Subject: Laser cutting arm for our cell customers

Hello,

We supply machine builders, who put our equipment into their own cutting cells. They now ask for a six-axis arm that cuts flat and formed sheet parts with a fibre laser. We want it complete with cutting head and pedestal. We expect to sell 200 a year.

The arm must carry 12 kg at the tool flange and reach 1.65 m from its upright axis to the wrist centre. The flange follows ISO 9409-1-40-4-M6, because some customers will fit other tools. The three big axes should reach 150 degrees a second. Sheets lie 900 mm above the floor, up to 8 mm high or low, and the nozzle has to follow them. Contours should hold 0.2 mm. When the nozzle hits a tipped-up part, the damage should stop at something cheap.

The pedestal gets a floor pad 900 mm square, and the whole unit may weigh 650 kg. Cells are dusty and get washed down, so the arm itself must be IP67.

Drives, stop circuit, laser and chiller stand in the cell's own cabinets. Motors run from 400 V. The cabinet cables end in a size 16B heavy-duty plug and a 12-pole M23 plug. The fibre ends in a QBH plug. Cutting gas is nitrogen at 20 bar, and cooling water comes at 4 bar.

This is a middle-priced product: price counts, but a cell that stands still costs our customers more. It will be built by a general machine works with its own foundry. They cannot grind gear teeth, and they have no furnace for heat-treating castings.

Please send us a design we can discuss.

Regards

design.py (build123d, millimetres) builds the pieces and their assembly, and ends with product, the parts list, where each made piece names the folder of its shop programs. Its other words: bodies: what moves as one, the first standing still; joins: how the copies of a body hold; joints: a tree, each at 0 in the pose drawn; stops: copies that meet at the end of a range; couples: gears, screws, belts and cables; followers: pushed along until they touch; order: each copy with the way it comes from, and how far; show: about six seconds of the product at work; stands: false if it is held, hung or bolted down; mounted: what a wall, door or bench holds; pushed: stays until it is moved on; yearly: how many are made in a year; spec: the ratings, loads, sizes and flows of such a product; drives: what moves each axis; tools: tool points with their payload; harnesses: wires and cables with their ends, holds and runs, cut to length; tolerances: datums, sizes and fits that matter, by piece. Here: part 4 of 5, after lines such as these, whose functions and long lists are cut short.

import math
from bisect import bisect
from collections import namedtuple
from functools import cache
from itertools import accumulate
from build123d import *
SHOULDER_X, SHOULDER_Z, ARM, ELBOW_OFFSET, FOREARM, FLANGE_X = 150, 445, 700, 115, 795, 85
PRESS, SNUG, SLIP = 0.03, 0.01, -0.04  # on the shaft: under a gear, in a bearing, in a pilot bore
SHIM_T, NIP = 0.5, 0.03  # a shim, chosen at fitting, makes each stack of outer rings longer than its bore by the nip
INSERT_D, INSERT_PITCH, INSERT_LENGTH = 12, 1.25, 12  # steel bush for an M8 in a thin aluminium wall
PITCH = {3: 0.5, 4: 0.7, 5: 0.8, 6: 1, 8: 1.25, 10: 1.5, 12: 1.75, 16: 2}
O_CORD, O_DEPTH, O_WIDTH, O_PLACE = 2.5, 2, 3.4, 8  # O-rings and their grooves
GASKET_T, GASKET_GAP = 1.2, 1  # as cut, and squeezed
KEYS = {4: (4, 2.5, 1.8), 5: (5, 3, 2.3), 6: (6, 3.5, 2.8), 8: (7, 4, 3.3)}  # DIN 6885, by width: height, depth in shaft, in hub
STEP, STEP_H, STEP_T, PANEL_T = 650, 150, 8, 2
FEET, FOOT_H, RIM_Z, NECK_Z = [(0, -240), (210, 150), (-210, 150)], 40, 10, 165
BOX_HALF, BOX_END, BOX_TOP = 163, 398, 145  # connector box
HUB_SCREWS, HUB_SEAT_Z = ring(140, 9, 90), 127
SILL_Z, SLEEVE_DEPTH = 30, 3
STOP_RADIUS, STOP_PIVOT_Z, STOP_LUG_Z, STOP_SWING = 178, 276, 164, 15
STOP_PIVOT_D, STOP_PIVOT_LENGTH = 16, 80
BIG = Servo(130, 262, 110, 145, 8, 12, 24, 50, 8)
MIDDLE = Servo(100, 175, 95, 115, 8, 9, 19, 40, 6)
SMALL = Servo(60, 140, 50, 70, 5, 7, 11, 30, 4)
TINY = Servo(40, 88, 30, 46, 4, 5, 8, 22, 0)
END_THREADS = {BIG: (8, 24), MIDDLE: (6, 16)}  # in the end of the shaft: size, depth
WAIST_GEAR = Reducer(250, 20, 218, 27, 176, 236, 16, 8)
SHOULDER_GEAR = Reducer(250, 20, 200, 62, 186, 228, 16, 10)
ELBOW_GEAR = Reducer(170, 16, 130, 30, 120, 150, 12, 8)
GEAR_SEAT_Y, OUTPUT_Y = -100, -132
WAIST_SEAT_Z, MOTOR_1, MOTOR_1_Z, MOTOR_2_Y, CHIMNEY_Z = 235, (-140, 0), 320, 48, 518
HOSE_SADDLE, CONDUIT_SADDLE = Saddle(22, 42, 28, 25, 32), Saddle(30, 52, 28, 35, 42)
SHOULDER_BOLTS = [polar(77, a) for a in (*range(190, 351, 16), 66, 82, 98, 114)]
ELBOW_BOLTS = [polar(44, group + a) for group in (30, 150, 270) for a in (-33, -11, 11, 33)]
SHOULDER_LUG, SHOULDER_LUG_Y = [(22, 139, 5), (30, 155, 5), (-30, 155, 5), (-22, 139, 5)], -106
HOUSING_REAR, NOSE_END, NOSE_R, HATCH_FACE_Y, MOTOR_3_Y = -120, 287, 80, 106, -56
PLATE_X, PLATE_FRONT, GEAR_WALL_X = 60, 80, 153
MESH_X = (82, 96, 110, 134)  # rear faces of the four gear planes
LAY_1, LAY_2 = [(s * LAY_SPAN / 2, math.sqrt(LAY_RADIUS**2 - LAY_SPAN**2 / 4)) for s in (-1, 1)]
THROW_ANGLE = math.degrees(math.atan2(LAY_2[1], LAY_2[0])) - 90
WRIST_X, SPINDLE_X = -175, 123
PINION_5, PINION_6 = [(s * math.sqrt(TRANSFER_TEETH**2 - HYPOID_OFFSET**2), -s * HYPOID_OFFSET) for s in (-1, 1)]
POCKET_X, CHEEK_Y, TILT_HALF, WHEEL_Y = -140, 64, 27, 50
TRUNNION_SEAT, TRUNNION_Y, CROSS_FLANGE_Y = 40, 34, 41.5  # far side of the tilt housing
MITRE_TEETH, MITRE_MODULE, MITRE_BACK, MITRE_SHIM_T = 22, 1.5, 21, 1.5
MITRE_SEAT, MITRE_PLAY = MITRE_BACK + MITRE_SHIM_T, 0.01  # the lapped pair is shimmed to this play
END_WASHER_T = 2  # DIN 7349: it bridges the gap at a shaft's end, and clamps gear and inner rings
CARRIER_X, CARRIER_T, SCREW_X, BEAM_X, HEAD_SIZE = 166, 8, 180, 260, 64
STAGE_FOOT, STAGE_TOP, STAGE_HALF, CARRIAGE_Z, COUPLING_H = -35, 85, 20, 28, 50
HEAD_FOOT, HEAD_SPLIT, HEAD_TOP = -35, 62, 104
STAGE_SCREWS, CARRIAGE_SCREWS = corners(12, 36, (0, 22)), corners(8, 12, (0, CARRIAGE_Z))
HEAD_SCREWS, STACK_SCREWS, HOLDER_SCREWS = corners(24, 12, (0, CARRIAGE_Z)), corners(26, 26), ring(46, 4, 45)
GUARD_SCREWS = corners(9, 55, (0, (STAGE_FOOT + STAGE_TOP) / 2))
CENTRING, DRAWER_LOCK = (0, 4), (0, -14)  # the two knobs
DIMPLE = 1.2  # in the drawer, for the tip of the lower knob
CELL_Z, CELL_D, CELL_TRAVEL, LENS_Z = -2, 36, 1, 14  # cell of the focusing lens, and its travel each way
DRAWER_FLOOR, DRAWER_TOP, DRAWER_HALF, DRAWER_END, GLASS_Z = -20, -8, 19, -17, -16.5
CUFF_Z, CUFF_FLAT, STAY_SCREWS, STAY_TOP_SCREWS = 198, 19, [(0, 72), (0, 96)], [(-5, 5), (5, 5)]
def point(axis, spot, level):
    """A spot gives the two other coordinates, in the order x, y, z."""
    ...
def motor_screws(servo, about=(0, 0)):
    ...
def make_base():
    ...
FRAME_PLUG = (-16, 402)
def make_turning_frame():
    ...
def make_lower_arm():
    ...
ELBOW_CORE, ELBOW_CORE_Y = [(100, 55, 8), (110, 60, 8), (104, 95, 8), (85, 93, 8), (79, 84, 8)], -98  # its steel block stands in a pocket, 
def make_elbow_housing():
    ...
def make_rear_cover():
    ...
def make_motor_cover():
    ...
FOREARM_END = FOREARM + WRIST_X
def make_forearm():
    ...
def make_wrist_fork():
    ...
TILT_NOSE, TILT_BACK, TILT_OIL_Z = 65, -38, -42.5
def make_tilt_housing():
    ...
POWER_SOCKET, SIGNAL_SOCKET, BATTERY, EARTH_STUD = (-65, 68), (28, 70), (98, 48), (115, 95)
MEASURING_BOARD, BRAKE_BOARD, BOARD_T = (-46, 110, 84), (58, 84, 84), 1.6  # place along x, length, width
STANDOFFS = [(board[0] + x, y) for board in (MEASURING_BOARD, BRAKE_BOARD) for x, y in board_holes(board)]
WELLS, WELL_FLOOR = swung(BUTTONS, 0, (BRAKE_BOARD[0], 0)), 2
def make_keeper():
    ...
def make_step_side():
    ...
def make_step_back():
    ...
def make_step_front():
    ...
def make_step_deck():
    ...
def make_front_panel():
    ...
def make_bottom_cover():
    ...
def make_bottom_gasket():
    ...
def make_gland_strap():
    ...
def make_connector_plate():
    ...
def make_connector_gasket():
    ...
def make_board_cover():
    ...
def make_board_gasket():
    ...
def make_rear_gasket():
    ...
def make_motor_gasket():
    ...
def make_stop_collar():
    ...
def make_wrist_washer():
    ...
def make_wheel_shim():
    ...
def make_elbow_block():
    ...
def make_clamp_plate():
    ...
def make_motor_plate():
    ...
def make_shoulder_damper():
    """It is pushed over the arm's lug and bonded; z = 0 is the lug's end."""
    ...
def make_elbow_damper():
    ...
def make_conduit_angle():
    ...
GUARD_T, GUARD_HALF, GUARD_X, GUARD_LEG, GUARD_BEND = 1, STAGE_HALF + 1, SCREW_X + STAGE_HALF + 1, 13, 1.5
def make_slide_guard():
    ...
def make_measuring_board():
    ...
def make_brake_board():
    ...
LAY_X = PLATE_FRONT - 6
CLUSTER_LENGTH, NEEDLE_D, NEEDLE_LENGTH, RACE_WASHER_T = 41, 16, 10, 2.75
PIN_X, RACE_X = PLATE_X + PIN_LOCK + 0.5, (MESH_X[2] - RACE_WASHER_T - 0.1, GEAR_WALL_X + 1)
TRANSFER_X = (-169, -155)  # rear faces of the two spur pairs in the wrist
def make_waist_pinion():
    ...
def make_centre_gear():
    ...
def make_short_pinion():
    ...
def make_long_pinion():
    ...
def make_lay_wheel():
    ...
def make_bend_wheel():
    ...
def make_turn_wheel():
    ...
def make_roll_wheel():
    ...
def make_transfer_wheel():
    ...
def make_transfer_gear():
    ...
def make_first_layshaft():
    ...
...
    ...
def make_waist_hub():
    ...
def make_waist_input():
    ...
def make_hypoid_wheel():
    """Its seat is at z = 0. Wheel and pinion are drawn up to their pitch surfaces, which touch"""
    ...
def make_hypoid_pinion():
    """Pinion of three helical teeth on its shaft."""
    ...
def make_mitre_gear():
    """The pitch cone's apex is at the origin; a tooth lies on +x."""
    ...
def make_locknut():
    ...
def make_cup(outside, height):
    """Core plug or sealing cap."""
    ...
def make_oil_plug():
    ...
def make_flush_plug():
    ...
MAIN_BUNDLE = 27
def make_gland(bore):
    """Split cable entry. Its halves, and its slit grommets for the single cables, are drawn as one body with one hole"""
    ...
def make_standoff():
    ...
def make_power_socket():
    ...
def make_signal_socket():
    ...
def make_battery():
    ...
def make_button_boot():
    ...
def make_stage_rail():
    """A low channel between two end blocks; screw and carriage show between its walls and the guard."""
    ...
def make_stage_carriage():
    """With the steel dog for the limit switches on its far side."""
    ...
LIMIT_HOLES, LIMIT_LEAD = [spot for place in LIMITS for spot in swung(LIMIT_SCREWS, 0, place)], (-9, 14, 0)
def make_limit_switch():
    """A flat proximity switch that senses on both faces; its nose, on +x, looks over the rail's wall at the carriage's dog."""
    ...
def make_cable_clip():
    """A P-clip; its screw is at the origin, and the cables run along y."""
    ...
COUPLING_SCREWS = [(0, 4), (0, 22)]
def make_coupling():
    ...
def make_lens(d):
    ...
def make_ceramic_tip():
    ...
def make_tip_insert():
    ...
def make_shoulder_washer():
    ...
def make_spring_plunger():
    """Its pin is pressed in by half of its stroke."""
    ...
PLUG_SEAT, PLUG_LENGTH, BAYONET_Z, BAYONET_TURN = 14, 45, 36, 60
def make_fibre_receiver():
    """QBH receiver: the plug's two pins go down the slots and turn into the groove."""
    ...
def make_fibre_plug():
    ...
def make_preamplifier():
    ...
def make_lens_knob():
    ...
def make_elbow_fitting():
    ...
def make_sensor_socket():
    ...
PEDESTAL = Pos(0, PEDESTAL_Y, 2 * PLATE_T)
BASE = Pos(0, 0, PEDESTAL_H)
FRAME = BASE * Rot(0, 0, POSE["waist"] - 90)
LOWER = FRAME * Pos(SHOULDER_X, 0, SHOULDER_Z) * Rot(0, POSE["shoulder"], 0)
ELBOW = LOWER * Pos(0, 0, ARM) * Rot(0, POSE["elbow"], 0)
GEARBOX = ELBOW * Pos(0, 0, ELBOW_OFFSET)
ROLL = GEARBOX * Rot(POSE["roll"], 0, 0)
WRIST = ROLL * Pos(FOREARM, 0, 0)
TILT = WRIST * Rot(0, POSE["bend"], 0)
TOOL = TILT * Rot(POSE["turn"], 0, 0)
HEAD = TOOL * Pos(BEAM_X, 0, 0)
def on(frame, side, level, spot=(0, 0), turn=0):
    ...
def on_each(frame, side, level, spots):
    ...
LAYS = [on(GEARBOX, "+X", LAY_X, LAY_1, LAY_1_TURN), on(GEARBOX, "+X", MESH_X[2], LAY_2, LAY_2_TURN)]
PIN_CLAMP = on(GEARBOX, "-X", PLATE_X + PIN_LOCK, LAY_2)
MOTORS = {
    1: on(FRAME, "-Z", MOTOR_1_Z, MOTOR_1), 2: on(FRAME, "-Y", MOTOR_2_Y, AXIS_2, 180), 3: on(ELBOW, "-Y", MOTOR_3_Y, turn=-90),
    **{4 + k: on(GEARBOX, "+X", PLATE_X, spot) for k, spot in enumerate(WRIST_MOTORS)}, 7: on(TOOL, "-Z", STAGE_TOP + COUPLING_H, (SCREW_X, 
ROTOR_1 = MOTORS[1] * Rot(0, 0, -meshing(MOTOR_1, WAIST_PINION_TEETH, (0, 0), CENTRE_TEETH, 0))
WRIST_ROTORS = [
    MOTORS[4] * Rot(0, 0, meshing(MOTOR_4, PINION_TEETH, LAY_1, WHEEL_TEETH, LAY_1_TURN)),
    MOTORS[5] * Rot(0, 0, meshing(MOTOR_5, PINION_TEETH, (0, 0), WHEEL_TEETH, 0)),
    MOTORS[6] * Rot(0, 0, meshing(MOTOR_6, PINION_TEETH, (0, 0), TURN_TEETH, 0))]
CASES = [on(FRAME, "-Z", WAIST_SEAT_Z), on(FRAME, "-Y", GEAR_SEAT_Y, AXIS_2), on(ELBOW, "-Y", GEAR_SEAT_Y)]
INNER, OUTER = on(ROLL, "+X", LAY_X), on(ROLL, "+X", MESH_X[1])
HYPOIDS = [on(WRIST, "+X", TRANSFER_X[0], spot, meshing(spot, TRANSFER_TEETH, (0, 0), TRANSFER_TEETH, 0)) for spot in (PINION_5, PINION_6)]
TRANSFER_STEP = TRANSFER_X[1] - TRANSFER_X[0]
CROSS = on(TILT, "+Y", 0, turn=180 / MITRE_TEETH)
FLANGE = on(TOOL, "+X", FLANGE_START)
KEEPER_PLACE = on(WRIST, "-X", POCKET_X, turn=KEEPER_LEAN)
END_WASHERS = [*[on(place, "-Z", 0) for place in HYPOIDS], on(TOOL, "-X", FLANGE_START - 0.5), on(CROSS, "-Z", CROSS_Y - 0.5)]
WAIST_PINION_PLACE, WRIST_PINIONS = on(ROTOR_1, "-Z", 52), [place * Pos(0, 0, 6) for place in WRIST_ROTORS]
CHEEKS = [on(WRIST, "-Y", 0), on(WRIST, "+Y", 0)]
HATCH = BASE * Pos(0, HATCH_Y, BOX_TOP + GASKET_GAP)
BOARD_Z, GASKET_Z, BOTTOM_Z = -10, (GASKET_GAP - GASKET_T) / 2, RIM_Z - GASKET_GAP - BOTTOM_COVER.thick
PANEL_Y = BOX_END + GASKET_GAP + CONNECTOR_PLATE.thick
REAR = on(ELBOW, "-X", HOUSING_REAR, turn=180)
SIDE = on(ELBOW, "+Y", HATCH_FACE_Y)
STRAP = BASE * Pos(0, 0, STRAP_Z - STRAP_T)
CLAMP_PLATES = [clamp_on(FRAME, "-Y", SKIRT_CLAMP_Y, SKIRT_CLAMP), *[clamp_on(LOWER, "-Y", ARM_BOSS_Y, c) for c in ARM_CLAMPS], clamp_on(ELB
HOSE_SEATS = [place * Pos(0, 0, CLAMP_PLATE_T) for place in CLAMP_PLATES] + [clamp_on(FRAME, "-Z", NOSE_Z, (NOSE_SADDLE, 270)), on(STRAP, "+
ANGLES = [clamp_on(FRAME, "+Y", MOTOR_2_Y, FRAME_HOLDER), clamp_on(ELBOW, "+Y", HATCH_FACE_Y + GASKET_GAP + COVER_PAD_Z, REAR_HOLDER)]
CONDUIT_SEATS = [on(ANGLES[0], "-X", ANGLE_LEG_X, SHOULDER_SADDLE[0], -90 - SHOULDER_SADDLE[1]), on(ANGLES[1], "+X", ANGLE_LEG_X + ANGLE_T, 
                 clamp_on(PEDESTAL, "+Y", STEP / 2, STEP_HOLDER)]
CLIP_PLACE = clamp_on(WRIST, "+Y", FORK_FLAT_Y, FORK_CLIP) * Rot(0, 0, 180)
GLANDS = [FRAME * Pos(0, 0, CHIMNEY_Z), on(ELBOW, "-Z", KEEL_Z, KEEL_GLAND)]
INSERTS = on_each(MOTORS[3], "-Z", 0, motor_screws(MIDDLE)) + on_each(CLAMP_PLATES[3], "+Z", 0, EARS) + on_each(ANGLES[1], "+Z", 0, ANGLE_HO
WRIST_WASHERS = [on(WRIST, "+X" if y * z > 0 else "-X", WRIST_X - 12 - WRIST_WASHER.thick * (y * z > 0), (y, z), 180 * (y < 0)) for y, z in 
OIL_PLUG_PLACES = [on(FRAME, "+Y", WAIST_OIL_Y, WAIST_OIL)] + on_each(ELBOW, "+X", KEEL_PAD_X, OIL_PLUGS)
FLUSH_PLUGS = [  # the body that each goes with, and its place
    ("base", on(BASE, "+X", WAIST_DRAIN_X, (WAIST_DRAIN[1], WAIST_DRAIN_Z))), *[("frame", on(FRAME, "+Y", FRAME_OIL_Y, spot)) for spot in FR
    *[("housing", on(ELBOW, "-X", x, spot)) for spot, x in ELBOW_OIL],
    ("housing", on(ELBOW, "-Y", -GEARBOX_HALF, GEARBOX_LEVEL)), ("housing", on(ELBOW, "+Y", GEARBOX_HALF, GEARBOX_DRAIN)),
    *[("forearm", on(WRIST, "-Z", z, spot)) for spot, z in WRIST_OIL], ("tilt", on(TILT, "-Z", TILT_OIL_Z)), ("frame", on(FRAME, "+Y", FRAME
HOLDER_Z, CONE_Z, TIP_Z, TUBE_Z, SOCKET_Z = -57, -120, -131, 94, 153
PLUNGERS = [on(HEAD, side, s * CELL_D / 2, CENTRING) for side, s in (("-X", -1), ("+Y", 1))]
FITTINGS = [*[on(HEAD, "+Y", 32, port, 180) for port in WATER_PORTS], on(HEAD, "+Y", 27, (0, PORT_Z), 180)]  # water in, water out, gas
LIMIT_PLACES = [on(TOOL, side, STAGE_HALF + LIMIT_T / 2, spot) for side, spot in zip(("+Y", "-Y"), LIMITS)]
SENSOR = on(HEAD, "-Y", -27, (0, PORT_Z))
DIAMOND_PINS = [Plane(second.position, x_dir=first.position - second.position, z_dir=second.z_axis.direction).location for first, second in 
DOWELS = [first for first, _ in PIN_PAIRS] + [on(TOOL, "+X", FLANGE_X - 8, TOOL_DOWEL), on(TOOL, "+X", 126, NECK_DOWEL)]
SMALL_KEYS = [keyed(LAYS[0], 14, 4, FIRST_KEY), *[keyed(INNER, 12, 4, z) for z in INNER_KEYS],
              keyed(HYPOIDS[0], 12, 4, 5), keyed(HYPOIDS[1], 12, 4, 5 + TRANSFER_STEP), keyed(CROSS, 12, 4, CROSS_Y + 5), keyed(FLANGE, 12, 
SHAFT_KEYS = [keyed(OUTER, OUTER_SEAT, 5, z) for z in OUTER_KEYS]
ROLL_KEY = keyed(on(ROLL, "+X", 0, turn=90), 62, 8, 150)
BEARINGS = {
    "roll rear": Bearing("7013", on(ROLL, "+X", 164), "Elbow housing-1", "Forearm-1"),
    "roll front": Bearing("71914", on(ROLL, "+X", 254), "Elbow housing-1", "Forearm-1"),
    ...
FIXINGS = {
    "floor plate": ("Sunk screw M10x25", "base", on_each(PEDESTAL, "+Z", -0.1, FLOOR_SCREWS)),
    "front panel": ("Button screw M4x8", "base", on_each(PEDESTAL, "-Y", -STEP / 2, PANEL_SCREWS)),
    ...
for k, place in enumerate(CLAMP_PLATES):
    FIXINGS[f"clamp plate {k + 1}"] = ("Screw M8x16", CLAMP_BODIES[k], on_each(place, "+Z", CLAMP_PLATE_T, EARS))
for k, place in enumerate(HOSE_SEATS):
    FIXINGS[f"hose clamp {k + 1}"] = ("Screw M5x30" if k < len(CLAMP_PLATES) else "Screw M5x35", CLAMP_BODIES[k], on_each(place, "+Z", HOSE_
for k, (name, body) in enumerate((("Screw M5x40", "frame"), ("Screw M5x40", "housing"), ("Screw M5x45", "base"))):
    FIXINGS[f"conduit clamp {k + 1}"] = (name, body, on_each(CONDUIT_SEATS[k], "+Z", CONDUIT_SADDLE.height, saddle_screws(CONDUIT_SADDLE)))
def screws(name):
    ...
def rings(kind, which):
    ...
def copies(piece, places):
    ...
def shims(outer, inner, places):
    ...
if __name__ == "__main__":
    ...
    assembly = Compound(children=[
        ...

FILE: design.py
        *copies(make_step_side(), [on(PEDESTAL, "+X", x, (PANEL_T / 2, 0)) for x in (-STEP / 2, STEP / 2 - STEP_T)]),  # Step side
        on(PEDESTAL, "-Y", STEP / 2) * make_step_back(),  # Step back-1
        on(PEDESTAL, "-Y", PANEL_T + STEP_T - STEP / 2) * make_step_front(),  # Step front-1
        *copies(make_step_deck(), [PEDESTAL * Pos(0, 0, STEP_H - STEP_T), on(PEDESTAL, "-Z", STEP_H, turn=180)]),  # Step deck
        on(PEDESTAL, "-Y", PANEL_T - STEP / 2) * make_front_panel(),  # Front panel-1
        *copies(make_guide_sleeve(), on_each(BASE, "+Z", -SLEEVE_DEPTH, FEET[1:])),  # Guide sleeve
        *copies(make_ring(30, 17, 3), on_each(BASE, "+Z", FOOT_H, FEET)),  # Foot washer
        BASE * make_base(),  # Base-1
        BASE * Pos(0, 0, RIM_Z - GASKET_GAP + GASKET_Z) * make_bottom_gasket(),  # Bottom gasket-1
        BASE * Pos(0, 0, BOTTOM_Z) * make_bottom_cover(),  # Bottom cover-1
        STRAP * make_gland_strap(),  # Gland strap-1
        GLANDS[0] * make_gland(MAIN_BUNDLE),  # Waist gland-1
        on(BASE, "-Y", BOX_END + GASKET_GAP - GASKET_Z) * make_connector_gasket(),  # Connector gasket-1
        on(BASE, "-Y", PANEL_Y) * make_connector_plate(),  # Connector plate-1
        on(BASE, "+Y", PANEL_Y, POWER_SOCKET) * make_power_socket(),  # Power socket-1
        on(BASE, "+Y", PANEL_Y, SIGNAL_SOCKET) * make_signal_socket(),  # Signal socket-1
        on(BASE, "-Y", BOX_END + GASKET_GAP, BATTERY) * make_battery(),  # Battery-1
        HATCH * Pos(0, 0, GASKET_Z - GASKET_GAP) * make_board_gasket(),  # Board gasket-1
        HATCH * make_board_cover(),  # Board cover-1
        *copies(make_standoff(), on_each(HATCH, "+Z", 0, STANDOFFS)),  # Standoff
        on(HATCH, "-Z", BOARD_Z, (MEASURING_BOARD[0], 0)) * make_measuring_board(),  # Measuring board-1
        on(HATCH, "-Z", BOARD_Z, (BRAKE_BOARD[0], 0)) * make_brake_board(),  # Brake board-1
        *copies(make_button_boot(), on_each(HATCH, "+Z", WELL_FLOOR, WELLS)),  # Button boot
        BASE * Pos(0, 0, NECK_Z - 3) * make_cable_pipe(),  # Cable pipe-1
        BASE * Pos(0, 0, NECK_Z - 3 + PIPE_GROOVE) * make_o_ring(56),  # Pipe O-ring-1
        BASE * Pos(0, 0, WAIST_SEAT_Z) * make_waist_hub(),  # Waist reducer hub-1
        CASES[0] * make_reducer_case(WAIST_GEAR),  # Waist reducer case-1
        CASES[0] * Pos(0, 0, -O_PLACE) * make_o_ring(WAIST_GEAR.pilot - 2 * O_DEPTH),  # Waist O-ring-1
        FRAME * Pos(0, 0, WAIST_SEAT_Z) * make_waist_input(),  # Waist reducer input-1
        FRAME * Pos(0, 0, WAIST_SEAT_Z + 35) * make_centre_gear(),  # Centre gear-1
        FRAME * make_turning_frame(),  # Turning frame-1
        FRAME * Pos(0, 0, 296) * make_lip_seal(60, 75, 8),  # Pipe seal-1
        on(FRAME, "+Y", 36, FRAME_PLUG) * make_cup(50 + 3 * PRESS, 8),  # Core plug-1
        *copies(make_oil_plug(), OIL_PLUG_PLACES),  # Oil plug
        *copies(make_flush_plug(), [place for _, place in FLUSH_PLUGS]),  # Flush plug
        FRAME * Pos(STOP_RADIUS, 0, STOP_PIN_Z) * make_stop_pin(),  # Stop pin-1
        FRAME * Pos(STOP_RADIUS, 0, STOP_PIN_Z + 72) * make_stop_collar(),  # Stop collar-1
        on(FRAME, "+X", STOP_RADIUS - STOP_PIVOT_LENGTH / 2, (0, STOP_PIVOT_Z)) * make_dowel(STOP_PIVOT_D + 2 * SNUG, STOP_PIVOT_LENGTH),  # Stop pivot-1
        *copies(make_motor(BIG), [MOTORS[1], MOTORS[2]]),  # Main motor
        *copies(make_rotor(BIG), [ROTOR_1, MOTORS[2]]),  # Main rotor
        WAIST_PINION_PLACE * make_waist_pinion(),  # Waist pinion-1
        CASES[1] * make_reducer_case(SHOULDER_GEAR),  # Shoulder reducer case-1
        CASES[1] * Pos(0, 0, -O_PLACE) * make_o_ring(SHOULDER_GEAR.pilot - 2 * O_DEPTH),  # Shoulder O-ring-1
        MOTORS[2] * make_reducer_input(BIG, MOTOR_2_Y),  # Shoulder reducer input-1
        on(LOWER, "-Y", GEAR_SEAT_Y) * make_reducer_output(SHOULDER_GEAR, SHOULDER_BOLTS),  # Shoulder reducer output-1
        LOWER * make_lower_arm(),  # Lower arm-1
        on(LOWER, "-Y", SHOULDER_LUG_Y) * make_shoulder_damper(),  # Shoulder damper-1
        on(LOWER, "-Y", GEAR_SEAT_Y, (0, ARM)) * make_reducer_output(ELBOW_GEAR, ELBOW_BOLTS),  # Elbow reducer output-1
        CASES[2] * make_reducer_case(ELBOW_GEAR),  # Elbow reducer case-1
        CASES[2] * Pos(0, 0, -O_PLACE) * make_o_ring(ELBOW_GEAR.pilot - 2 * O_DEPTH),  # Elbow O-ring-1
        MOTORS[3] * make_reducer_input(MIDDLE, MOTOR_3_Y),  # Elbow reducer input-1
        MOTORS[3] * make_motor(MIDDLE),  # Elbow motor-1
        MOTORS[3] * make_rotor(MIDDLE),  # Elbow rotor-1
        ELBOW * make_elbow_housing(),  # Elbow housing-1
        on(ELBOW, "-Y", ELBOW_CORE_Y) * make_elbow_block(),  # Elbow block-1
        on(ELBOW, "-Y", GEAR_SEAT_Y - 2) * make_elbow_damper(),  # Elbow damper-1
        GLANDS[1] * make_gland(HOSE_SADDLE.bore),  # Elbow gland-1
        *copies(make_ring(INSERT_D, 8, INSERT_LENGTH), [place * Pos(0, 0, -INSERT_LENGTH) for place in INSERTS]),  # Thread insert
        REAR * Pos(0, 0, GASKET_Z) * make_rear_gasket(),  # Rear gasket-1
        REAR * Pos(0, 0, GASKET_GAP) * make_rear_cover(),  # Rear cover-1
        SIDE * Pos(0, 0, GASKET_Z) * make_motor_gasket(),  # Motor gasket-1
        SIDE * Pos(0, 0, GASKET_GAP) * make_motor_cover(),  # Motor cover-1
        on(GEARBOX, "+X", PLATE_X) * make_motor_plate(),  # Motor plate-1
        *copies(make_wave_spring(), on_each(GEARBOX, "-X", LAY_X, [(0, 0), LAY_1])),  # Wave spring
        *copies(make_motor(SMALL), [MOTORS[4], MOTORS[5], MOTORS[6]]),  # Wrist motor
        *copies(make_rotor(SMALL), WRIST_ROTORS),  # Wrist rotor
        *copies(make_short_pinion(), WRIST_PINIONS[::2]),  # Short pinion
        WRIST_PINIONS[1] * make_long_pinion(),  # Long pinion-1
        LAYS[0] * make_first_layshaft(),  # First layshaft-1
        LAYS[1] * make_second_layshaft(),  # Second layshaft-1
        on(GEARBOX, "+X", PIN_X, LAY_2, THROW_ANGLE) * make_layshaft_pin(),  # Layshaft pin-1
        *copies(make_ring(NEEDLE_D + PRESS, 12 - SLIP, NEEDLE_LENGTH), [LAYS[1] * Pos(0, 0, z) for z in (1, CLUSTER_LENGTH - NEEDLE_LENGTH - 1)]),  # Needle bearing
        *copies(make_ring(26, 12.1, RACE_WASHER_T), [on(GEARBOX, side, x, LAY_2) for side, x in zip(("+X", "-X"), RACE_X)]),  # Race washer
        PIN_CLAMP * make_pin_washer(),  # Pin washer-1
        LAYS[0] * Pos(0, 0, MESH_X[0] - LAY_X) * make_lay_wheel(),  # Lay wheel-1
        on(ROLL, "+X", MESH_X[3], turn=90) * make_roll_wheel(),  # Roll wheel-1
        ROLL_KEY * make_key(8, 22),  # Key 8x22-1
        on(ROLL, "+X", SPINDLE_X) * make_locknut(),  # Locknut-1
        on(GEARBOX, "+X", 182) * make_roll_spacer(),  # Roll spacer-1
        on(ROLL, "+X", 182) * make_roll_sleeve(),  # Roll sleeve-1
        *shims(100, 90, [on(GEARBOX, "-X", 164)]),  # Roll shim
        on(GEARBOX, "+X", 270) * make_roll_retainer(),  # Roll retainer-1
        on(GEARBOX, "+X", 275) * make_lip_seal(80, 100, 10),  # Roll seal-1
        ROLL * make_forearm(),  # Forearm-1
        on(ROLL, "+X", 270) * make_seal_sleeve(),  # Seal sleeve-1
        OUTER * make_outer_shaft(),  # Outer shaft-1
        *copies(make_lip_seal(25, 37, 7), [on(ROLL, "+X", SPINDLE_X + 10), on(ROLL, "-X", FOREARM_END - 10)]),  # Outer shaft seal
        OUTER * Pos(0, 0, 0.5) * make_lip_seal(14, 20, 3),  # Inner shaft seal-1
        OUTER * make_bend_wheel(),  # Bend wheel-1
        on(WRIST, "+X", WRIST_X) * make_transfer_wheel(),  # Transfer wheel-1
        *copies(make_key(5, 12), SHAFT_KEYS),  # Key 5x12
        INNER * make_inner_shaft(),  # Inner shaft-1
        on(ROLL, "+X", MESH_X[0]) * make_turn_wheel(),  # Turn wheel-1
        on(ROLL, "+X", PLATE_FRONT) * make_ring(18, 12.1, MESH_X[0] - PLATE_FRONT),  # Support ring-1
        *copies(make_transfer_gear(), [HYPOIDS[0], HYPOIDS[1] * Pos(0, 0, TRANSFER_STEP), on(WRIST, "+X", TRANSFER_X[1])]),  # Transfer gear
        *copies(make_key(4, 8), SMALL_KEYS),  # Key 4x8
        WRIST * make_wrist_fork(),  # Wrist fork-1
        *copies(make_wrist_washer(), WRIST_WASHERS),  # Wrist washer
        *copies(make_hypoid_pinion(), HYPOIDS),  # Hypoid pinion
        *copies(make_pinion_spacer(), [place * Pos(0, 0, 39) for place in HYPOIDS]),  # Pinion spacer
        *copies(make_pinion_sleeve(), [place * Pos(0, 0, 39) for place in HYPOIDS]),  # Pinion sleeve
        *shims(24, 17, [place * Pos(0, 0, 49 + PINION_SPAN) for place in HYPOIDS]),  # Pinion shim
        *copies(make_gear_spacer(), [HYPOIDS[0] * Pos(0, 0, 10), HYPOIDS[1]]),  # Gear spacer
        *copies(make_gear_collar(), on_each(WRIST, "-X", POCKET_X, [PINION_5, PINION_6, (0, 0)])),  # Gear collar
        KEEPER_PLACE * make_keeper(),  # Keeper-1
        *copies(make_hypoid_wheel(), [on(TILT, "-Y", -WHEEL_Y), CROSS * Pos(0, 0, WHEEL_Y)]),  # Hypoid wheel
        *copies(make_wheel_shim(), [on(TILT, "-Y", SHIM_T - WHEEL_Y), CROSS * Pos(0, 0, WHEEL_Y - SHIM_T)]),  # Wheel shim
        *copies(make_ring(85, 60, 3), [place * Pos(0, 0, WHEEL_Y + 8) for place in CHEEKS]),  # Thrust bearing
        *copies(make_ring(85, 60, 1), [place * Pos(0, 0, CHEEK_Y - 3) for place in CHEEKS]),  # Thrust washer
        *copies(make_ring(85, 60, SHIM_T), [place * Pos(0, 0, CHEEK_Y - 2) for place in CHEEKS]),  # Thrust shim
        *copies(make_ring(34.9, 25, 0.25), [on(place, "-Z", CHEEK_Y + 9) for place in CHEEKS]),  # Shim
        on(CHEEKS[0], "-Z", 43) * make_lip_seal(38, 48, 4),  # Cheek seal-1
        on(CHEEKS[1], "-Z", TRUNNION_Y - 0.5) * make_lip_seal(42, 52, 4),  # Trunnion seal-1
        *copies(make_wrist_cover(), [place * Pos(0, 0, CHEEK_Y - 3) for place in CHEEKS]),  # Wrist cover
        TILT * make_tilt_housing(),  # Tilt housing-1
        on(TILT, "-Y", -20) * make_tilt_hub(),  # Tilt hub-1
        CROSS * Pos(0, 0, CROSS_Y) * make_cross_shaft(),  # Cross shaft-1
        *copies(make_mitre_gear(), [CROSS, on(TOOL, "+X", 0)]),  # Mitre gear
        *copies(make_ring(24, 12.1, MITRE_SHIM_T), [CROSS * Pos(0, 0, MITRE_BACK), on(TOOL, "+X", MITRE_BACK)]),  # Mitre shim
        on(TILT, "+Y", MITRE_BACK) * make_tilt_trunnion(),  # Tilt trunnion-1
        *copies(make_ring(30, 17.1, RACE_WASHER_T), [on(CROSS, "+Z", TRUNNION_Y), on(CROSS, "-Z", CROSS_FLANGE_Y)]),  # Cross race washer
        on(CROSS, "+Z", TRUNNION_Y + RACE_WASHER_T) * make_ring(30, 17.1, 2),  # Cross thrust bearing-1
        *shims(42, 30, [on(TILT, "-X", MITRE_SEAT)]),  # Flange shim
        *copies(make_ring(15, 5.3, END_WASHER_T), END_WASHERS),  # End washer
        on(TILT, "+X", TILT_BACK) * make_cup(40, 7),  # Sealing cap-1
        on(TILT, "+X", MITRE_SEAT + 12) * make_flange_spacer(),  # Flange spacer-1
        on(TOOL, "+X", MITRE_SEAT + 12) * make_flange_sleeve(),  # Flange sleeve-1
        on(TILT, "+X", 62) * make_nose_cap(),  # Nose cap-1
        on(TILT, "+X", 67) * make_lip_seal(25, 35, 7),  # Flange seal-1
        FLANGE * make_tool_flange(),  # Tool flange-1
        *copies(make_dowel(6, 16), DOWELS),  # Dowel
        *copies(make_diamond_pin(6, 16), DIAMOND_PINS),  # Diamond pin
        on(TOOL, "+X", FLANGE_X - 5) * make_adapter(),  # Adapter-1
        TOOL * make_carrier(),  # Carrier-1
        TOOL * make_stage_rail(),  # Stage rail-1
        TOOL * make_stage_carriage(),  # Stage carriage-1
        TOOL * Pos(SCREW_X, 0, STAGE_FOOT + 3) * make_dowel(8, 137),  # Stage screw-1
        TOOL * Pos(SCREW_X, 0, STAGE_TOP + 10) * make_coupling(),  # Coupling-1
        TOOL * Pos(SCREW_X, 0, STAGE_TOP) * make_coupling_housing(),  # Coupling housing-1
        MOTORS[7] * make_motor(TINY),  # Height motor-1
        MOTORS[7] * make_rotor(TINY),  # Height rotor-1
        on(TOOL, "-X", GUARD_X, turn=180) * make_slide_guard(),  # Slide guard-1
        *copies(make_limit_switch(), LIMIT_PLACES),  # Limit switch
        TOOL * make_head_bracket(),  # Head bracket-1
        HEAD * make_head_body(),  # Head body-1
        HEAD * make_collimator_block(),  # Collimator block-1
        on(HEAD, "-Z", TUBE_Z - O_DEPTH) * make_lens(27.9),  # Collimating lens-1
        *copies(make_o_ring(23), [HEAD * Pos(0, 0, z - O_DEPTH / 2) for z in (TUBE_Z, LENS_Z + 8)]),  # Lens O-ring
        HEAD * Pos(0, 0, TUBE_Z) * make_collimator_tube(),  # Collimator tube-1
        HEAD * Pos(0, 0, SOCKET_Z) * make_fibre_receiver(),  # Fibre socket-1
        HEAD * Pos(0, 0, SOCKET_Z + 10) * make_lock_ring(),  # Lock ring-1
        on(HEAD, "+Z", SOCKET_Z + PLUG_SEAT, turn=BAYONET_TURN) * make_fibre_plug(),  # Fibre plug-1
        HEAD * Pos(0, 0, CUFF_Z) * make_conduit_cuff(),  # Conduit cuff-1
        HEAD * make_conduit_stay(),  # Conduit stay-1
        HEAD * Pos(0, 0, CELL_Z) * make_lens_cell(),  # Lens cell-1
        HEAD * Pos(0, 0, LENS_Z) * make_lens(29.9),  # Focusing lens-1
        HEAD * Pos(0, 0, LENS_Z + 8) * make_ring(32, 24, 4),  # Lens ring-1
        on(HEAD, "-Z", HEAD_SPLIT - 0.1) * make_lens_spacer(),  # Lens spacer-1
        *copies(make_spring_plunger(), PLUNGERS),  # Spring plunger
        HEAD * make_glass_drawer(),  # Glass drawer-1
        HEAD * Pos(0, 0, GLASS_Z) * make_ring(29.9, 0, 5),  # Cover glass-1
        HEAD * Pos(0, 0, DRAWER_FLOOR - 0.25) * make_ring(30.1, 24, 4),  # Glass seal-1
        HEAD * Pos(0, 0, HEAD_FOOT + 3 + O_DEPTH / 2) * make_o_ring(29),  # Insulator O-ring-1
        HEAD * Pos(0, 0, HEAD_FOOT - 3) * make_guard_insulator(),  # Guard insulator-1
        HEAD * Pos(0, 0, HEAD_FOOT) * make_o_ring(25),  # Holder O-ring-1
        HEAD * Pos(0, 0, HOLDER_Z) * make_nozzle_holder(),  # Nozzle holder-1
        *copies(make_shoulder_washer(), on_each(HEAD, "+Z", HOLDER_Z + 5.5, HOLDER_SCREWS)),  # Shoulder washer
        HEAD * Pos(0, 0, CONE_Z + 6.5) * make_sensor_cone(),  # Sensor cone-1
        HEAD * Pos(0, 0, CONE_Z + 9) * make_electrode(),  # Electrode-1
        HEAD * Pos(0, 0, CONE_Z) * make_ceramic_tip(),  # Ceramic tip-1
        HEAD * Pos(0, 0, CONE_Z) * make_tip_insert(),  # Tip insert-1
        HEAD * Pos(0, 0, CONE_Z + 2) * make_tip_nut(),  # Tip nut-1
        HEAD * Pos(0, 0, HOLDER_Z - 2) * make_ring(17 + SLIP, 13 - SLIP, 10),  # Ceramic bush-1
        HEAD * Pos(0, 0, TIP_Z) * make_nozzle(),  # Nozzle-1
        *copies(make_lens_knob(), [on(HEAD, "-Y", DIMPLE - DRAWER_HALF, DRAWER_LOCK), on(HEAD, "-Y", -CELL_D / 2, CENTRING)]),  # Lens knob
        *copies(make_elbow_fitting(), FITTINGS),  # Hose fitting
        SENSOR * make_sensor_socket(),  # Sensor socket-1
        HEAD * make_preamplifier(),  # Preamplifier-1
        *copies(make_clamp_plate(), CLAMP_PLATES),  # Clamp plate
        *copies(make_hose_clamp(), [place * Rot(90, 0, 0) for place in HOSE_SEATS]),  # Hose clamp
        *copies(make_conduit_angle(), ANGLES),  # Conduit angle
        *copies(make_conduit_clamp(), [place * Rot(90, 0, 0) for place in CONDUIT_SEATS]),  # Conduit clamp
        CLIP_PLACE * make_cable_clip(),  # Cable clip-1
        *rings("6801", "outer"),  # Bearing 6801 outer
        *rings("6801", "inner"),  # Bearing 6801 inner
        *rings("6901", "outer"),  # Bearing 6901 outer
        *rings("6901", "inner"),  # Bearing 6901 inner
        *rings("6903", "outer"),  # Bearing 6903 outer
        *rings("6903", "inner"),  # Bearing 6903 inner
        *rings("6905", "outer"),  # Bearing 6905 outer
        *rings("6905", "inner"),  # Bearing 6905 inner
        *rings("6808", "outer"),  # Bearing 6808 outer
        *rings("6808", "inner"),  # Bearing 6808 inner
        *rings("3901", "outer"),  # Bearing 3901 outer
        *rings("3901", "inner"),  # Bearing 3901 inner
        *rings("7004", "outer"),  # Bearing 7004 outer
        *rings("7004", "inner"),  # Bearing 7004 inner
        *rings("7013", "outer"),  # Bearing 7013 outer
        *rings("7013", "inner"),  # Bearing 7013 inner
        *rings("71914", "outer"),  # Bearing 71914 outer
        *rings("71914", "inner"),  # Bearing 71914 inner
        *rings("30202", "outer"),  # Bearing 30202 outer
        *rings("30202", "inner"),  # Bearing 30202 inner
        *screws("Button screw M3x6"),  # Button screw M3x6
        *screws("Button screw M4x8"),  # Button screw M4x8
        *screws("Button screw M5x6"),  # Button screw M5x6
        *screws("Button screw M5x12"),  # Button screw M5x12
        *screws("Screw M3x12"),  # Screw M3x12
        *screws("Screw M3x16"),  # Screw M3x16
        *screws("Screw M4x10"),  # Screw M4x10
        *screws("Screw M4x12"),  # Screw M4x12
        *screws("Screw M4x16"),  # Screw M4x16
        *screws("Screw M4x20"),  # Screw M4x20
        *screws("Screw M4x25"),  # Screw M4x25
        *screws("Screw M4x45"),  # Screw M4x45
        *screws("Screw M4x65"),  # Screw M4x65
        *screws("Screw M5x10"),  # Screw M5x10
        *screws("Screw M5x12"),  # Screw M5x12
        *screws("Screw M5x14"),  # Screw M5x14
        *screws("Screw M5x16"),  # Screw M5x16
        *screws("Screw M5x20"),  # Screw M5x20
        *screws("Screw M5x30"),  # Screw M5x30
        *screws("Screw M5x35"),  # Screw M5x35
        *screws("Screw M5x40"),  # Screw M5x40
        *screws("Screw M5x45"),  # Screw M5x45
        *screws("Screw M5x70"),  # Screw M5x70
        *screws("Screw M6x16"),  # Screw M6x16
        *screws("Screw M6x20"),  # Screw M6x20
        *screws("Screw M6x25"),  # Screw M6x25
        *screws("Screw M8x16"),  # Screw M8x16
        *screws("Screw M8x20"),  # Screw M8x20

        *screws("Screw M8x25"),  # Screw M8x25
        *screws("Screw M8x30"),  # Screw M8x30
        *screws("Screw M8x35"),  # Screw M8x35
        *screws("Screw M8x45"),  # Screw M8x45
        *screws("Screw M8x120"),  # Screw M8x120
        *screws("Screw M10x35"),  # Screw M10x35
        *screws("Screw M10x40"),  # Screw M10x40
        *screws("Screw M12x55"),  # Screw M12x55
        *screws("Screw M16x65"),  # Screw M16x65
        *screws("Set screw M4x4"),  # Set screw M4x4
        *screws("Set screw M4x6"),  # Set screw M4x6
        *screws("Set screw M4x12"),  # Set screw M4x12
        *screws("Set screw M5x5"),  # Set screw M5x5
        *screws("Set screw M6x8"),  # Set screw M6x8
        *screws("Set screw M8x8"),  # Set screw M8x8
        *screws("Sunk screw M4x12"),  # Sunk screw M4x12
        *screws("Sunk screw M10x25"),  # Sunk screw M10x25
    ])

# ---------------------------------------------------------------- the product


def at(frame, x=0, y=0, z=0):
    return [round(v, 3) for v in (frame * Pos(x, y, z)).position]


def way(frame, x=0, y=0, z=0):
    return [round(v, 6) for v in (frame * Pos(x, y, z)).position - frame.position]


WHITE, BLACK = "#f0f0f2 paint", "#1e1c1c anodised aluminium"
MADE = {  # by material and finish
    ("mild steel S235", "#14584a paint"): ["Sole plate"],
    ("mild steel S235", WHITE): ["Floor plate", "Column wall", "Column rib", "Top plate", "Step side", "Step back", "Step front", "Step deck", "Clamp plate"],
    ("structural steel S355", WHITE): ["Elbow block", "Conduit angle", "Wrist washer"],
    ("structural steel S355", "zinc steel"): ["Keeper"],
    ("structural steel S355", "nickel"): ["Stop pin"],
    ("mild steel S235", "zinc steel"): ["Connector plate"],
    ("steel DC01", WHITE): ["Front panel", "Bottom cover"],
    ("ductile iron", WHITE): ["Base", "Turning frame", "Lower arm", "Tilt housing", "Wrist cover"],
    ("aluminium A356", WHITE): ["Elbow housing", "Rear cover", "Motor cover", "Forearm", "Wrist fork"],
    # Case-hardened flanks bear 1450 MPa without end. At rated torque the last two roll meshes ask 800, the others 320
    ("case-hardening steel 16MnCr5", "steel"): ["Layshaft pin", "Seal sleeve", "Waist pinion", "Centre gear", "Short pinion", "Long pinion", "Lay wheel", "Bend wheel", "Turn wheel",
                                                "Transfer wheel", "Transfer gear", "Roll wheel", "First layshaft", "Second layshaft"],
    ("steel C45", "steel"): ["Guide sleeve", "Cable pipe", "Roll retainer", "Pinion spacer", "Pinion sleeve", "Gear spacer", "Gear collar", "Tilt trunnion", "Flange spacer", "Flange sleeve", "Tilt hub", "Cross shaft", "Inner shaft", "Outer shaft", "Pin washer"],
    ("alloy steel 42CrMo4", "nickel"): ["Tool flange"],
    ("steel C45", WHITE): ["Nose cap"],
    ("aluminium 6061-T6", "aluminium"): ["Motor plate", "Coupling housing", "Collimator tube", "Gland strap"],
    ("aluminium 7075-T6", "aluminium"): ["Roll spacer", "Roll sleeve"],
    ("aluminium 6061-T6", WHITE): ["Hose clamp", "Board cover"],
    ("aluminium 6061-T6", BLACK): ["Conduit clamp", "Adapter", "Carrier", "Head bracket", "Head body", "Collimator block", "Lens cell", "Lens spacer", "Glass drawer", "Nozzle holder", "Conduit cuff", "Conduit stay"],
    ("aluminium 5052-H32", BLACK): ["Slide guard"],
    ("stainless steel 303", "stainless steel"): ["Lock ring", "Electrode"],
    ("stainless steel 304", "stainless steel"): ["Wheel shim"],
    ("phosphor bronze", "bronze"): ["Sensor cone", "Tip nut"],
    ("phenolic laminate", "#3a2c26 plastic"): ["Guard insulator"],
    ("copper", "copper"): ["Nozzle"],
    ("rubber NBR", "black rubber"): ["Bottom gasket", "Connector gasket", "Board gasket", "Motor gasket", "Stop collar"],
    ("rubber NBR", "#e6e6e8 rubber"): ["Rear gasket", "Shoulder damper", "Elbow damper"],
    ("FR4", "green plastic"): ["Measuring board", "Brake board"],
}
pieces = {name: {"folder": name.lower().replace(" ", "_"), "material": material, "finish": finish} for (material, finish), names in MADE.items() for name in names}


def threads(d, start, end, spots=((0, 0),), axis="Z", pitch=0, male=False):
    return [{"male": male, "d": d, "pitch": pitch or PITCH[d], "from": list(point(axis, s, start)), "to": list(point(axis, s, end))} for s in spots]


pieces["Forearm"]["threads"] = threads(60, SPINDLE_X, SPINDLE_X + 10, axis="X", pitch=2, male=True)
pieces["Collimator block"]["threads"] = threads(30, HEAD_TOP, 93, pitch=1)
pieces["Collimator tube"]["threads"] = threads(30, 1, 8, pitch=1, male=True) + threads(24, 69, 54, pitch=1)
pieces["Lock ring"]["threads"] = threads(24, 5, 0, pitch=1)
pieces["Nozzle holder"]["threads"] = threads(22, 0, 10, pitch=1)
pieces["Lens cell"]["threads"] = threads(32, 30, 23.5, pitch=1)
pieces["Sensor cone"]["threads"] = threads(22, 64.5, 58.5, pitch=1, male=True) + threads(14, 0, 5, pitch=1, male=True)
pieces["Tip nut"]["threads"] = threads(14, 9.5, 4, pitch=1)
pieces["Nozzle"]["threads"] = threads(6, 17.5, 12.5, pitch=0.75, male=True)


def buy(name, grams, finish="steel", material="steel", **tapping):
    """One bought unit: its pieces with their masses."""
    for piece, mass in grams.items():
        pieces[piece] = {"bought": name, "grams": mass, "finish": finish, "material": material, **tapping}


buy("AC servo motor 400 V 2.5 kW 8 N m 5.5 A, 130 flange, with resolver and 24 V brake", {"Main motor": 11000, "Main rotor": 3000}, WHITE)
buy("AC servo motor 400 V 1.5 kW 4.8 N m 3.4 A, 100 flange, with resolver and 24 V brake", {"Elbow motor": 4900, "Elbow rotor": 1300}, "black paint")
buy("AC servo motor 400 V 0.6 kW 1.9 N m 1.5 A, 60 flange, with resolver and 24 V brake", {"Wrist motor": 1600, "Wrist rotor": 400}, "black paint")
buy("servo motor 48 V 100 W 0.32 N m 2.6 A, 40 flange, with built-in drive, encoder and brake", {"Height motor": 480, "Height rotor": 100}, "black paint")
buy("hollow cycloidal reducer, 250 flange, ratio 36.75, 980 N m", {"Waist reducer case": 8000, "Waist reducer hub": 10500, "Waist reducer input": 1000})
buy("cycloidal reducer, 250 flange, ratio 153, 1078 N m", {"Shoulder reducer case": 6000, "Shoulder reducer output": 11400, "Shoulder reducer input": 900}, WHITE)
buy("cycloidal reducer, 170 flange, ratio 126, 412 N m", {"Elbow reducer case": 2100, "Elbow reducer output": 4200, "Elbow reducer input": 200}, WHITE)
buy("hypoid reducer set, ratio 20, module 1.5, lapped wheel and pinion", {"Hypoid wheel": 310, "Hypoid pinion": 145})
buy("ball screw linear stage, 40 wide, 24 stroke, lead 2, with sensor dog", {"Stage rail": 480, "Stage carriage": 180, "Stage screw": 55}, "blackened steel")
buy("flat inductive proximity switch 24 V, normally closed, 2.5 mm range, with lead", {"Limit switch": 12}, "#b4b8bc plastic", "PBT")
buy("rubber-lined P-clip DIN 3016, 14 x 12", {"Cable clip": 8}, "zinc steel")
buy("mitre gear of a ground and lapped pair, module 1.5, 22 teeth, hardened, bore 12 with keyway", {"Mitre gear": 40})
buy("drawn-cup needle roller bearing HK 1210", {"Needle bearing": 5})
buy("bearing washer LS 1226", {"Race washer": 9})
buy("shim ring DIN 988 12 x 18 x 2", {"Support ring": 2})
buy("shim ring 12 x 24, chosen at fitting for the mesh", {"Mitre shim": 4})
for piece, size, mass in (("Roll shim", "90 x 100", 6), ("Flange shim", "30 x 42", 3), ("Pinion shim", "17 x 24", 1)):
    buy(f"shim ring {size}, chosen at fitting for the nip", {piece: mass})
buy("needle thrust bearing AXK 6085", {"Thrust bearing": 33})
buy("thrust washer AS 6085", {"Thrust washer": 22})
buy("shim ring DIN 988 25 x 35, chosen at fitting for the preload", {"Shim": 1})
buy("shim ring 60 x 85, chosen after the mesh and the preload are set, so that the needles just bear", {"Thrust shim": 11})
buy("needle thrust bearing AXK 1730", {"Cross thrust bearing": 4})
buy("bearing washer LS 1730", {"Cross race washer": 9})
buy("wave spring for a 24 mm bearing, 3.6 high when free, 67 N at 1.6", {"Wave spring": 0.5}, material="spring steel", flexible=True)
buy("hardened diamond locating pin 6 x 16", {"Diamond pin": 3})
buy("hardened dowel ISO 8734 16 x 80", {"Stop pivot": 126})
buy("solid steel thread insert M8 in M12x1.25, 12 long, self-locking", {"Thread insert": 5},
    threads=threads(8, INSERT_LENGTH, 0) + threads(INSERT_D, INSERT_LENGTH, 0, pitch=INSERT_PITCH, male=True))
buy("hexagon spacer M3 x 10, male and female", {"Standoff": 2}, "nickel", "brass", threads=threads(3, -10, -3) + threads(3, 0, 6, male=True))
buy("self-locking locknut KM 12, M60x2, with friction ring", {"Locknut": 170}, threads=threads(60, 0, 11, pitch=2))
buy("thick washer DIN 7349 M5", {"End washer": 2.4})
buy("core plug DIN 443 50", {"Core plug": 40}, "zinc steel")
buy("screw plug M10x1 with captive sealing ring", {"Oil plug": 7}, "zinc steel", threads=threads(10, 0, -8, pitch=1, male=True))
buy("taper screw plug DIN 906 M10x1, sealed in its thread", {"Flush plug": 4}, "zinc steel", threads=threads(10, 0, -8, pitch=1, male=True))
buy("sealing cap VK 40 x 7 NBR", {"Sealing cap": 12}, "black rubber", "rubber NBR")
for piece, size, mass in (("Pipe seal", "60 x 75 x 8", 20), ("Roll seal", "80 x 100 x 10", 42), ("Cheek seal", "38 x 48 x 4", 5), ("Flange seal", "25 x 35 x 7", 6),
                          ("Outer shaft seal", "25 x 37 x 7", 7), ("Inner shaft seal", "14 x 20 x 3", 1), ("Trunnion seal", "42 x 52 x 4", 5)):
    buy(f"rotary lip seal {size} NBR", {piece: mass}, "black rubber", "rubber NBR")
for piece, count in (("Waist gland", 12), ("Elbow gland", 8)):
    buy(f"split cable gland IP67, flange 64 with gasket, slit grommets for {count} cables", {piece: 55}, WHITE, "PA6")
buy("heavy-duty bulkhead socket 16B, 32 crimp contacts and leading PE contact, 500 V 16 A", {"Power socket": 230}, "grey paint", "aluminium")
buy("M23 flange socket, 12 crimp contacts", {"Signal socket": 45}, "nickel", "brass")
buy("lithium backup battery pack 3.6 V 8.5 Ah, fused, in holder with lead", {"Battery": 80}, "black plastic", "ABS")
buy("sealing boot with plunger for a 6 mm push button", {"Button boot": 1}, "black rubber", "silicone")
buy("bellows coupling 8 x 8 for set screws", {"Coupling": 20}, "aluminium", "aluminium", threads=threads(4, 10, 4, COUPLING_SCREWS, "Y"))
buy("collimating lens, fused silica, 28 mm, f 80", {"Collimating lens": 9}, "clear", "glass")
buy("focusing lens, fused silica, 30 mm, f 150", {"Focusing lens": 10}, "clear", "glass")
buy("cover glass, fused silica, 30 x 5", {"Cover glass": 8}, "clear", "glass")
buy("ceramic insulating bush 13 x 17 x 10", {"Ceramic bush": 4}, "white plastic", "ceramic")
buy("ceramic nozzle holder 12.6 x 9, with M6x0.75 insert, sprung contact and sealing ring", {"Ceramic tip": 2, "Tip insert": 1}, "#1e1c1c plastic", "ceramic")
pieces["Tip insert"] |= {"finish": "stainless steel", "material": "stainless steel", "threads": threads(6, 0, 7, pitch=0.75)}
buy("insulating shoulder washer M4, PEEK", {"Shoulder washer": 0.2}, "black plastic", "PEEK")
buy("face seal 24 x 30 x 4, FKM with PTFE sliding face", {"Glass seal": 2}, "black rubber", "rubber FKM")
buy("lens retaining ring M32x1", {"Lens ring": 4}, BLACK, "aluminium", threads=threads(32, 4, 0, pitch=1, male=True))
buy("spring plunger M5 x 12 with pin, stroke 2, 6 to 25 N", {"Spring plunger": 1}, "blackened steel", threads=threads(5, CELL_TRAVEL + 12, CELL_TRAVEL, male=True))
buy("preamplifier for a capacitive gap sensor, with driven guard on the insulated shell of its input, fed through its output lead, two SMA sockets", {"Preamplifier": 20}, "#3a2c26 paint", "aluminium")
buy("QBH receiver M24x1 with bayonet clamp, dust seal and interlock contacts", {"Fibre socket": 130}, "stainless steel", "stainless steel", threads=threads(24, 0, 16, pitch=1, male=True))
buy("QBH plug of the delivery fibre", {"Fibre plug": 90}, "stainless steel", "stainless steel")
buy("knurled thumb screw M4x15, brass, with nylon locking patch", {"Lens knob": 6}, "brass", "brass", threads=threads(4, 15, 0, male=True))
buy("push-in elbow fitting M5 for 6 mm hose, 25 bar", {"Hose fitting": 9}, "brass", "brass", threads=threads(5, 0, -4, male=True))
buy("gas-tight SMA socket with M5 stud and sprung centre pin", {"Sensor socket": 4}, "brass", "brass", threads=threads(5, 0, -5, male=True))
pieces["Hypoid pinion"]["threads"] = threads(5, 0.5, 13)
for piece, servo in (("Main rotor", BIG), ("Elbow rotor", MIDDLE)):
    pieces[piece]["threads"] = threads(END_THREADS[servo][0], servo.reach, servo.reach - END_THREADS[servo][1])
pieces["Waist reducer hub"]["threads"] = threads(12, -HUB_H, OUTPUT_THREAD - HUB_H, HUB_SCREWS)
pieces["Shoulder reducer output"]["threads"] = threads(10, OUTPUT_H, OUTPUT_H - OUTPUT_THREAD, SHOULDER_BOLTS)
pieces["Elbow reducer output"]["threads"] = threads(8, OUTPUT_H, OUTPUT_H - OUTPUT_THREAD, ELBOW_BOLTS)
pieces["Stage rail"]["threads"] = (threads(4, STAGE_TOP, STAGE_TOP - 12, motor_screws(TINY, (SCREW_X, 0))) + threads(3, STAGE_HALF, STAGE_HALF - 6, LIMIT_HOLES, "Y")
                                   + threads(3, SCREW_X + STAGE_HALF, SCREW_X + STAGE_HALF - 7, GUARD_SCREWS, "X"))
pieces["Stage carriage"]["threads"] = threads(4, 190, 181, CARRIAGE_SCREWS, "X")
for width, length, mass in ((4, 8, 1), (5, 12, 2), (8, 22, 9)):
    buy(f"parallel key DIN 6885 A {width} x {KEYS[width][0]} x {length}", {f"Key {width}x{length}": mass})
for kind, (*_, mass, name) in BEARING_TYPES.items():
    buy(name, {f"Bearing {kind} outer": round(0.6 * mass), f"Bearing {kind} inner": round(0.4 * mass)})
for piece, bore in (("Waist O-ring", WAIST_GEAR.pilot - 2 * O_DEPTH), ("Shoulder O-ring", SHOULDER_GEAR.pilot - 2 * O_DEPTH), ("Elbow O-ring", ELBOW_GEAR.pilot - 2 * O_DEPTH), ("Pipe O-ring", 56), ("Holder O-ring", 25), ("Insulator O-ring", 29), ("Lens O-ring", 23)):
    pieces[piece] = {"bought": f"ORING {bore}x{O_CORD}", "material": "rubber NBR", "finish": "black rubber"}
pieces |= {"Foot washer": {"bought": "ISO7089 M16", "finish": "blackened steel"}, "Dowel": {"bought": "ISO2338 6x16"}}
# Cap screws are of class 12.9; in aluminium an M8 is tightened to 24 N m only, which gives 16 kN, and has 19 mm of thread or a steel insert.
# Screws, plugs and the locknut go in with threadlocker, which also seals the through holes;
# metal faces that keep oil in get flange sealant. Oil, sealant and floor anchors are not drawn
PAINTED_OVER = {"Screw " + size for size in ("M4x10", "M5x20", "M5x30", "M8x16", "M8x25", "M8x30", "M8x35", "M8x45", "M10x35", "M10x40")}
for name, _, _ in FIXINGS.values():
    kind, _, size = name.rpartition(" ")
    pieces[name] = {"bought": f"{SCREW_STANDARDS[kind]} {size}", "finish": WHITE if name in PAINTED_OVER else "blackened steel" if kind == "Screw" else "zinc steel"}

# Each step of the order also says which body its copies move with, and what they are joined to.
# Keys, dowels and lip seals are drawn at their nominal sizes; their grip is in their makers' tolerances
body_of, joins = {}, []


def put(copy, body=None, *moves, **joined):
    """moves: the way out from the copy's place, in straight moves."""
    if body:
        body_of[copy] = body
    for how, others in joined.items():
        joins.extend([copy, other, how] for other in ([others] if isinstance(others, str) else others))
    return step([copy], *moves)


def step(names, *moves):
    if len(moves) == 1:
        return {"put": names, "from": list(Vector(moves[0]).normalized()), "travel": round(Vector(moves[0]).length)}
    return {"put": names, "path": list(moves)} if moves else {"put": names}


def unit(bodies, *moves):
    body_of.update(bodies)
    return step(list(bodies), *moves)


def group(name, steps, *moves):
    return [{"group": name, "steps": steps}, step(["@" + name], *moves)]


def screw_copies(what):
    name, _, places = FIXINGS[what]
    before = sum(len(FIXINGS[other][2]) for other in list(FIXINGS)[:list(FIXINGS).index(what)] if FIXINGS[other][0] == name)
    return [f"{name}-{before + k + 1}" for k in range(len(places))]


def fasten(what, *then):
    name, body, places = FIXINGS[what]
    return unit(dict.fromkeys(screw_copies(what), body), way(places[0], z=int(name.rpartition("x")[2]) + 2), *then)


def ring_copies(where):
    kind = BEARINGS[where].kind
    number = [other for other in BEARINGS if BEARINGS[other].kind == kind].index(where) + 1
    return [f"Bearing {kind} {which}-{number}" for which in ("outer", "inner")]


def bearing(where, travel):
    return step(ring_copies(where), way(BEARINGS[where].place, z=travel))


def input_gear(name, axis, motor, rotor, body, *moves):
    """The gear is shrunk and screwed on the motor at the bench, and goes in with it."""
    steps = [unit({motor: body, rotor: f"rotor {axis}"}), put(f"{name} reducer input-1", f"rotor {axis}", way(MOTORS[axis], z=60), press=rotor), fasten(f"{name.lower()} input")]
    return [*group(f"motor {axis}", steps, *moves), fasten(f"motor {axis}")]


UP, DOWN, BACK = [0, 0, 500], [0, 0, -200], way(GEARBOX, x=-320)

pedestal_steps = [
    put("Floor plate-1", "base"),
    *[s for k in range(1, 5) for s in (
        put(f"Column wall-{k}", "base", UP, weld=["Floor plate-1", *(f"Column wall-{j}" for j in range(1, k) if (k - j) % 2)]),
        put(f"Column rib-{k % 4 + 1}", "base", UP, weld=["Floor plate-1", f"Column wall-{k}"]))],
    put("Top plate-1", "base", UP, weld=[f"Column wall-{k}" for k in range(1, 5)]),
    *[put(f"Step side-{k}", "base", UP, weld="Floor plate-1") for k in (1, 2)],
    *[put(name, "base", UP, weld=["Floor plate-1", "Step side-1", "Step side-2"]) for name in ("Step back-1", "Step front-1")],
    put("Step deck-1", "base", [400, 0, 0], weld=["Step side-2", "Step back-1", "Step front-1"]),
    put("Step deck-2", "base", [-400, 0, 0], weld=["Step side-1", "Step back-1", "Step front-1", "Step deck-1"]),
]
frame_steps = [
    put("Turning frame-1", "frame"),
    put("Pipe seal-1", "frame", DOWN, press="Turning frame-1"),
    put("Core plug-1", "frame", way(FRAME, y=120), press="Turning frame-1"),
    *group("waist reducer", [
        unit({"Waist reducer case-1": "frame", "Waist reducer hub-1": "base", "Waist reducer input-1": "centre gear"}),
        put("Waist O-ring-1", "frame", way(CASES[0], z=-80)),
        put("Centre gear-1", "centre gear", UP, press="Waist reducer input-1")], DOWN),
    fasten("waist case"),
    *group("stop pin", [put("Stop pin-1", "stop pin"), put("Stop collar-1", "stop pin", DOWN, press="Stop pin-1")], DOWN),
    put("Stop pivot-1", "frame", way(FRAME, x=150), press="Turning frame-1"),
]
waist_steps = [
    put("Base-1", "base"),
    fasten("option holes"),
    *group("cable pipe", [put("Cable pipe-1", "base"), put("Pipe O-ring-1", "base", UP)], UP),
    *group("frame", frame_steps, UP),
    fasten("waist hub"),
    put("Flush plug-1", "base", [30, 0, 0]),
    put("Gland strap-1", "base", DOWN), fasten("gland strap"),
]


def wrist_motor(k, pinion):
    rotor = f"Wrist rotor-{k - 3}"
    steps = [unit({f"Wrist motor-{k - 3}": "housing", rotor: f"rotor {k}"}), put(pinion, f"rotor {k}", way(GEARBOX, x=40), press=rotor), fasten(f"pinion of motor {k}")]
    return [*group(f"motor {k}", steps, BACK), fasten(f"motor {k}")]


insert_steps = [put(f"Thread insert-{k}", "housing", way(place, z=200 if k <= 4 else 20)) for k, place in enumerate(INSERTS, 1)]
upper_arm_steps = [
    put("Elbow housing-1", "housing"),
    *insert_steps[:-2],
    put("Roll shim-1", "housing", way(GEARBOX, x=140)),
    bearing("roll rear", 140),
    put("Roll spacer-1", "housing", way(GEARBOX, x=140)),
    put("Roll sleeve-1", "forearm", way(GEARBOX, x=140)),
    bearing("roll front", 60),
    put("Roll retainer-1", "housing", way(GEARBOX, x=40)),
    put("Roll seal-1", "housing", way(GEARBOX, x=40), press="Roll retainer-1"),
    fasten("roll retainer"),
    *group("forearm", [
        put("Forearm-1", "forearm"),
        put("Seal sleeve-1", "forearm", way(ROLL, x=-180), press="Forearm-1"),
        *[put(f"Outer shaft seal-{k}", "forearm", way(ROLL, x=x), press="Forearm-1") for k, x in ((1, -30), (2, 30))],
        *group("outer shaft", [
            put("Outer shaft-1", "outer shaft"),
            put("Inner shaft seal-1", "outer shaft", way(ROLL, x=-20), press="Outer shaft-1"),
            bearing("outer front", 40),
            put("Key 5x12-2", "outer shaft", way(OUTER, x=30), press="Outer shaft-1"),
            put("Transfer wheel-1", "outer shaft", way(ROLL, x=40), press="Outer shaft-1")], way(ROLL, x=560)),
        bearing("outer rear", -50),
        put("Key 5x12-1", "outer shaft", way(OUTER, x=90), press="Outer shaft-1"),
        *[put(pin, "forearm", way(ROLL, x=40), press="Forearm-1") for pin in ("Dowel-2", "Diamond pin-2")]], way(ROLL, x=220)),
    put("Key 8x22-1", "forearm", way(ROLL_KEY, x=5), BACK, press="Forearm-1"),
    put("Race washer-2", "housing", BACK),
    put("Roll wheel-1", "forearm", BACK, press="Forearm-1"),
    put("Locknut-1", "forearm", BACK),
    *group("layshaft 2", [
        put("Layshaft pin-1", "housing"),
        put("Race washer-1", "housing", way(GEARBOX, x=70)),
        *group("cluster", [put("Second layshaft-1", "layshaft 2"),
                           *[put(f"Needle bearing-{k}", "layshaft 2", way(GEARBOX, x=x), press="Second layshaft-1") for k, x in ((1, -20), (2, 20))]], way(GEARBOX, x=70))], BACK),
    put("Bend wheel-1", "outer shaft", BACK, press="Outer shaft-1"),
    *group("layshaft 1", [
        put("First layshaft-1", "layshaft 1"),
        put("Key 4x8-1", "layshaft 1", way(LAYS[0], x=20), press="First layshaft-1"),
        put("Lay wheel-1", "layshaft 1", way(GEARBOX, x=-60), press="First layshaft-1"),
        bearing("lay 1 rear", -20),
        bearing("lay 1 front", 20)], way(GEARBOX, x=-31), way(GEARBOX, y=-3), BACK),  # its front bearing is led round the second layshaft's wheel
    *group("inner shaft", [
        put("Inner shaft-1", "inner shaft"),
        put("Key 4x8-2", "inner shaft", way(INNER, x=20), press="Inner shaft-1"),
        put("Turn wheel-1", "inner shaft", way(ROLL, x=-40), press="Inner shaft-1"),
        put("Support ring-1", "inner shaft", way(ROLL, x=-20)),
        bearing("inner rear", -20)], way(ROLL, x=-800)),
    put("Key 4x8-3", "inner shaft", way(INNER, x=120), press="Inner shaft-1"),
    put("Transfer gear-3", "inner shaft", way(ROLL, x=40), press="Inner shaft-1"),  # a light fit; the shaft's rear end is backed meanwhile
    put("Gear collar-3", "inner shaft", way(ROLL, x=40)),
    bearing("inner front", 20),
    *[put(pin, "housing", BACK, press="Elbow housing-1") for pin in ("Dowel-1", "Diamond pin-1")],
    *group("motor plate", [put("Motor plate-1", "housing"), *[put(f"Wave spring-{k}", "housing", way(GEARBOX, x=20)) for k in (1, 2)]], BACK),
    fasten("motor plate"),
    put("Pin washer-1", "housing", BACK), fasten("layshaft pin"),
    *wrist_motor(4, "Short pinion-1"), *wrist_motor(6, "Short pinion-2"), *wrist_motor(5, "Long pinion-1"),
    *group("elbow reducer", [unit({"Elbow reducer case-1": "housing", "Elbow reducer output-1": "lower arm"}), put("Elbow O-ring-1", "housing", way(CASES[2], z=-80))], way(ELBOW, y=-80)),
    fasten("elbow case"),
    *input_gear("Elbow", 3, "Elbow motor-1", "Elbow rotor-1", "housing", way(ELBOW, y=230)),
    *group("elbow damper", [put("Elbow block-1", "housing"), put("Elbow damper-1", "housing", way(ELBOW, y=-40), glue="Elbow block-1")], way(ELBOW, y=-80)),
    fasten("elbow damper"), fasten("near bosses"), fasten("far bosses"),
]
tilt_steps = [
    put("Tilt housing-1", "tilt"),
    put("Flange shim-1", "tilt", way(TILT, x=60)),
    bearing("flange rear", 60),
    put("Flange spacer-1", "tilt", way(TILT, x=60)),
    put("Flange sleeve-1", "flange", way(TILT, x=60)),
    bearing("flange front", 40),
    put("Nose cap-1", "tilt", way(TILT, x=20)),
    put("Flange seal-1", "tilt", way(TILT, x=20), press="Nose cap-1"),
    fasten("nose cap"),
    *group("flange", [
        put("Tool flange-1", "flange"),
        put("Dowel-4", "flange", way(TOOL, x=20), press="Tool flange-1")], way(TILT, x=80)),
    put("Mitre shim-2", "flange", way(TILT, x=-80)),
    put("Key 4x8-7", "flange", way(FLANGE, x=4), way(TILT, x=-80), press="Tool flange-1"),
    put("Mitre gear-2", "flange", way(TILT, x=-80), press="Tool flange-1"),
    put("End washer-3", "flange", way(TILT, x=-80)),
    fasten("end of flange"),
    put("Sealing cap-1", "tilt", way(TILT, x=-20), press="Tilt housing-1"),
]
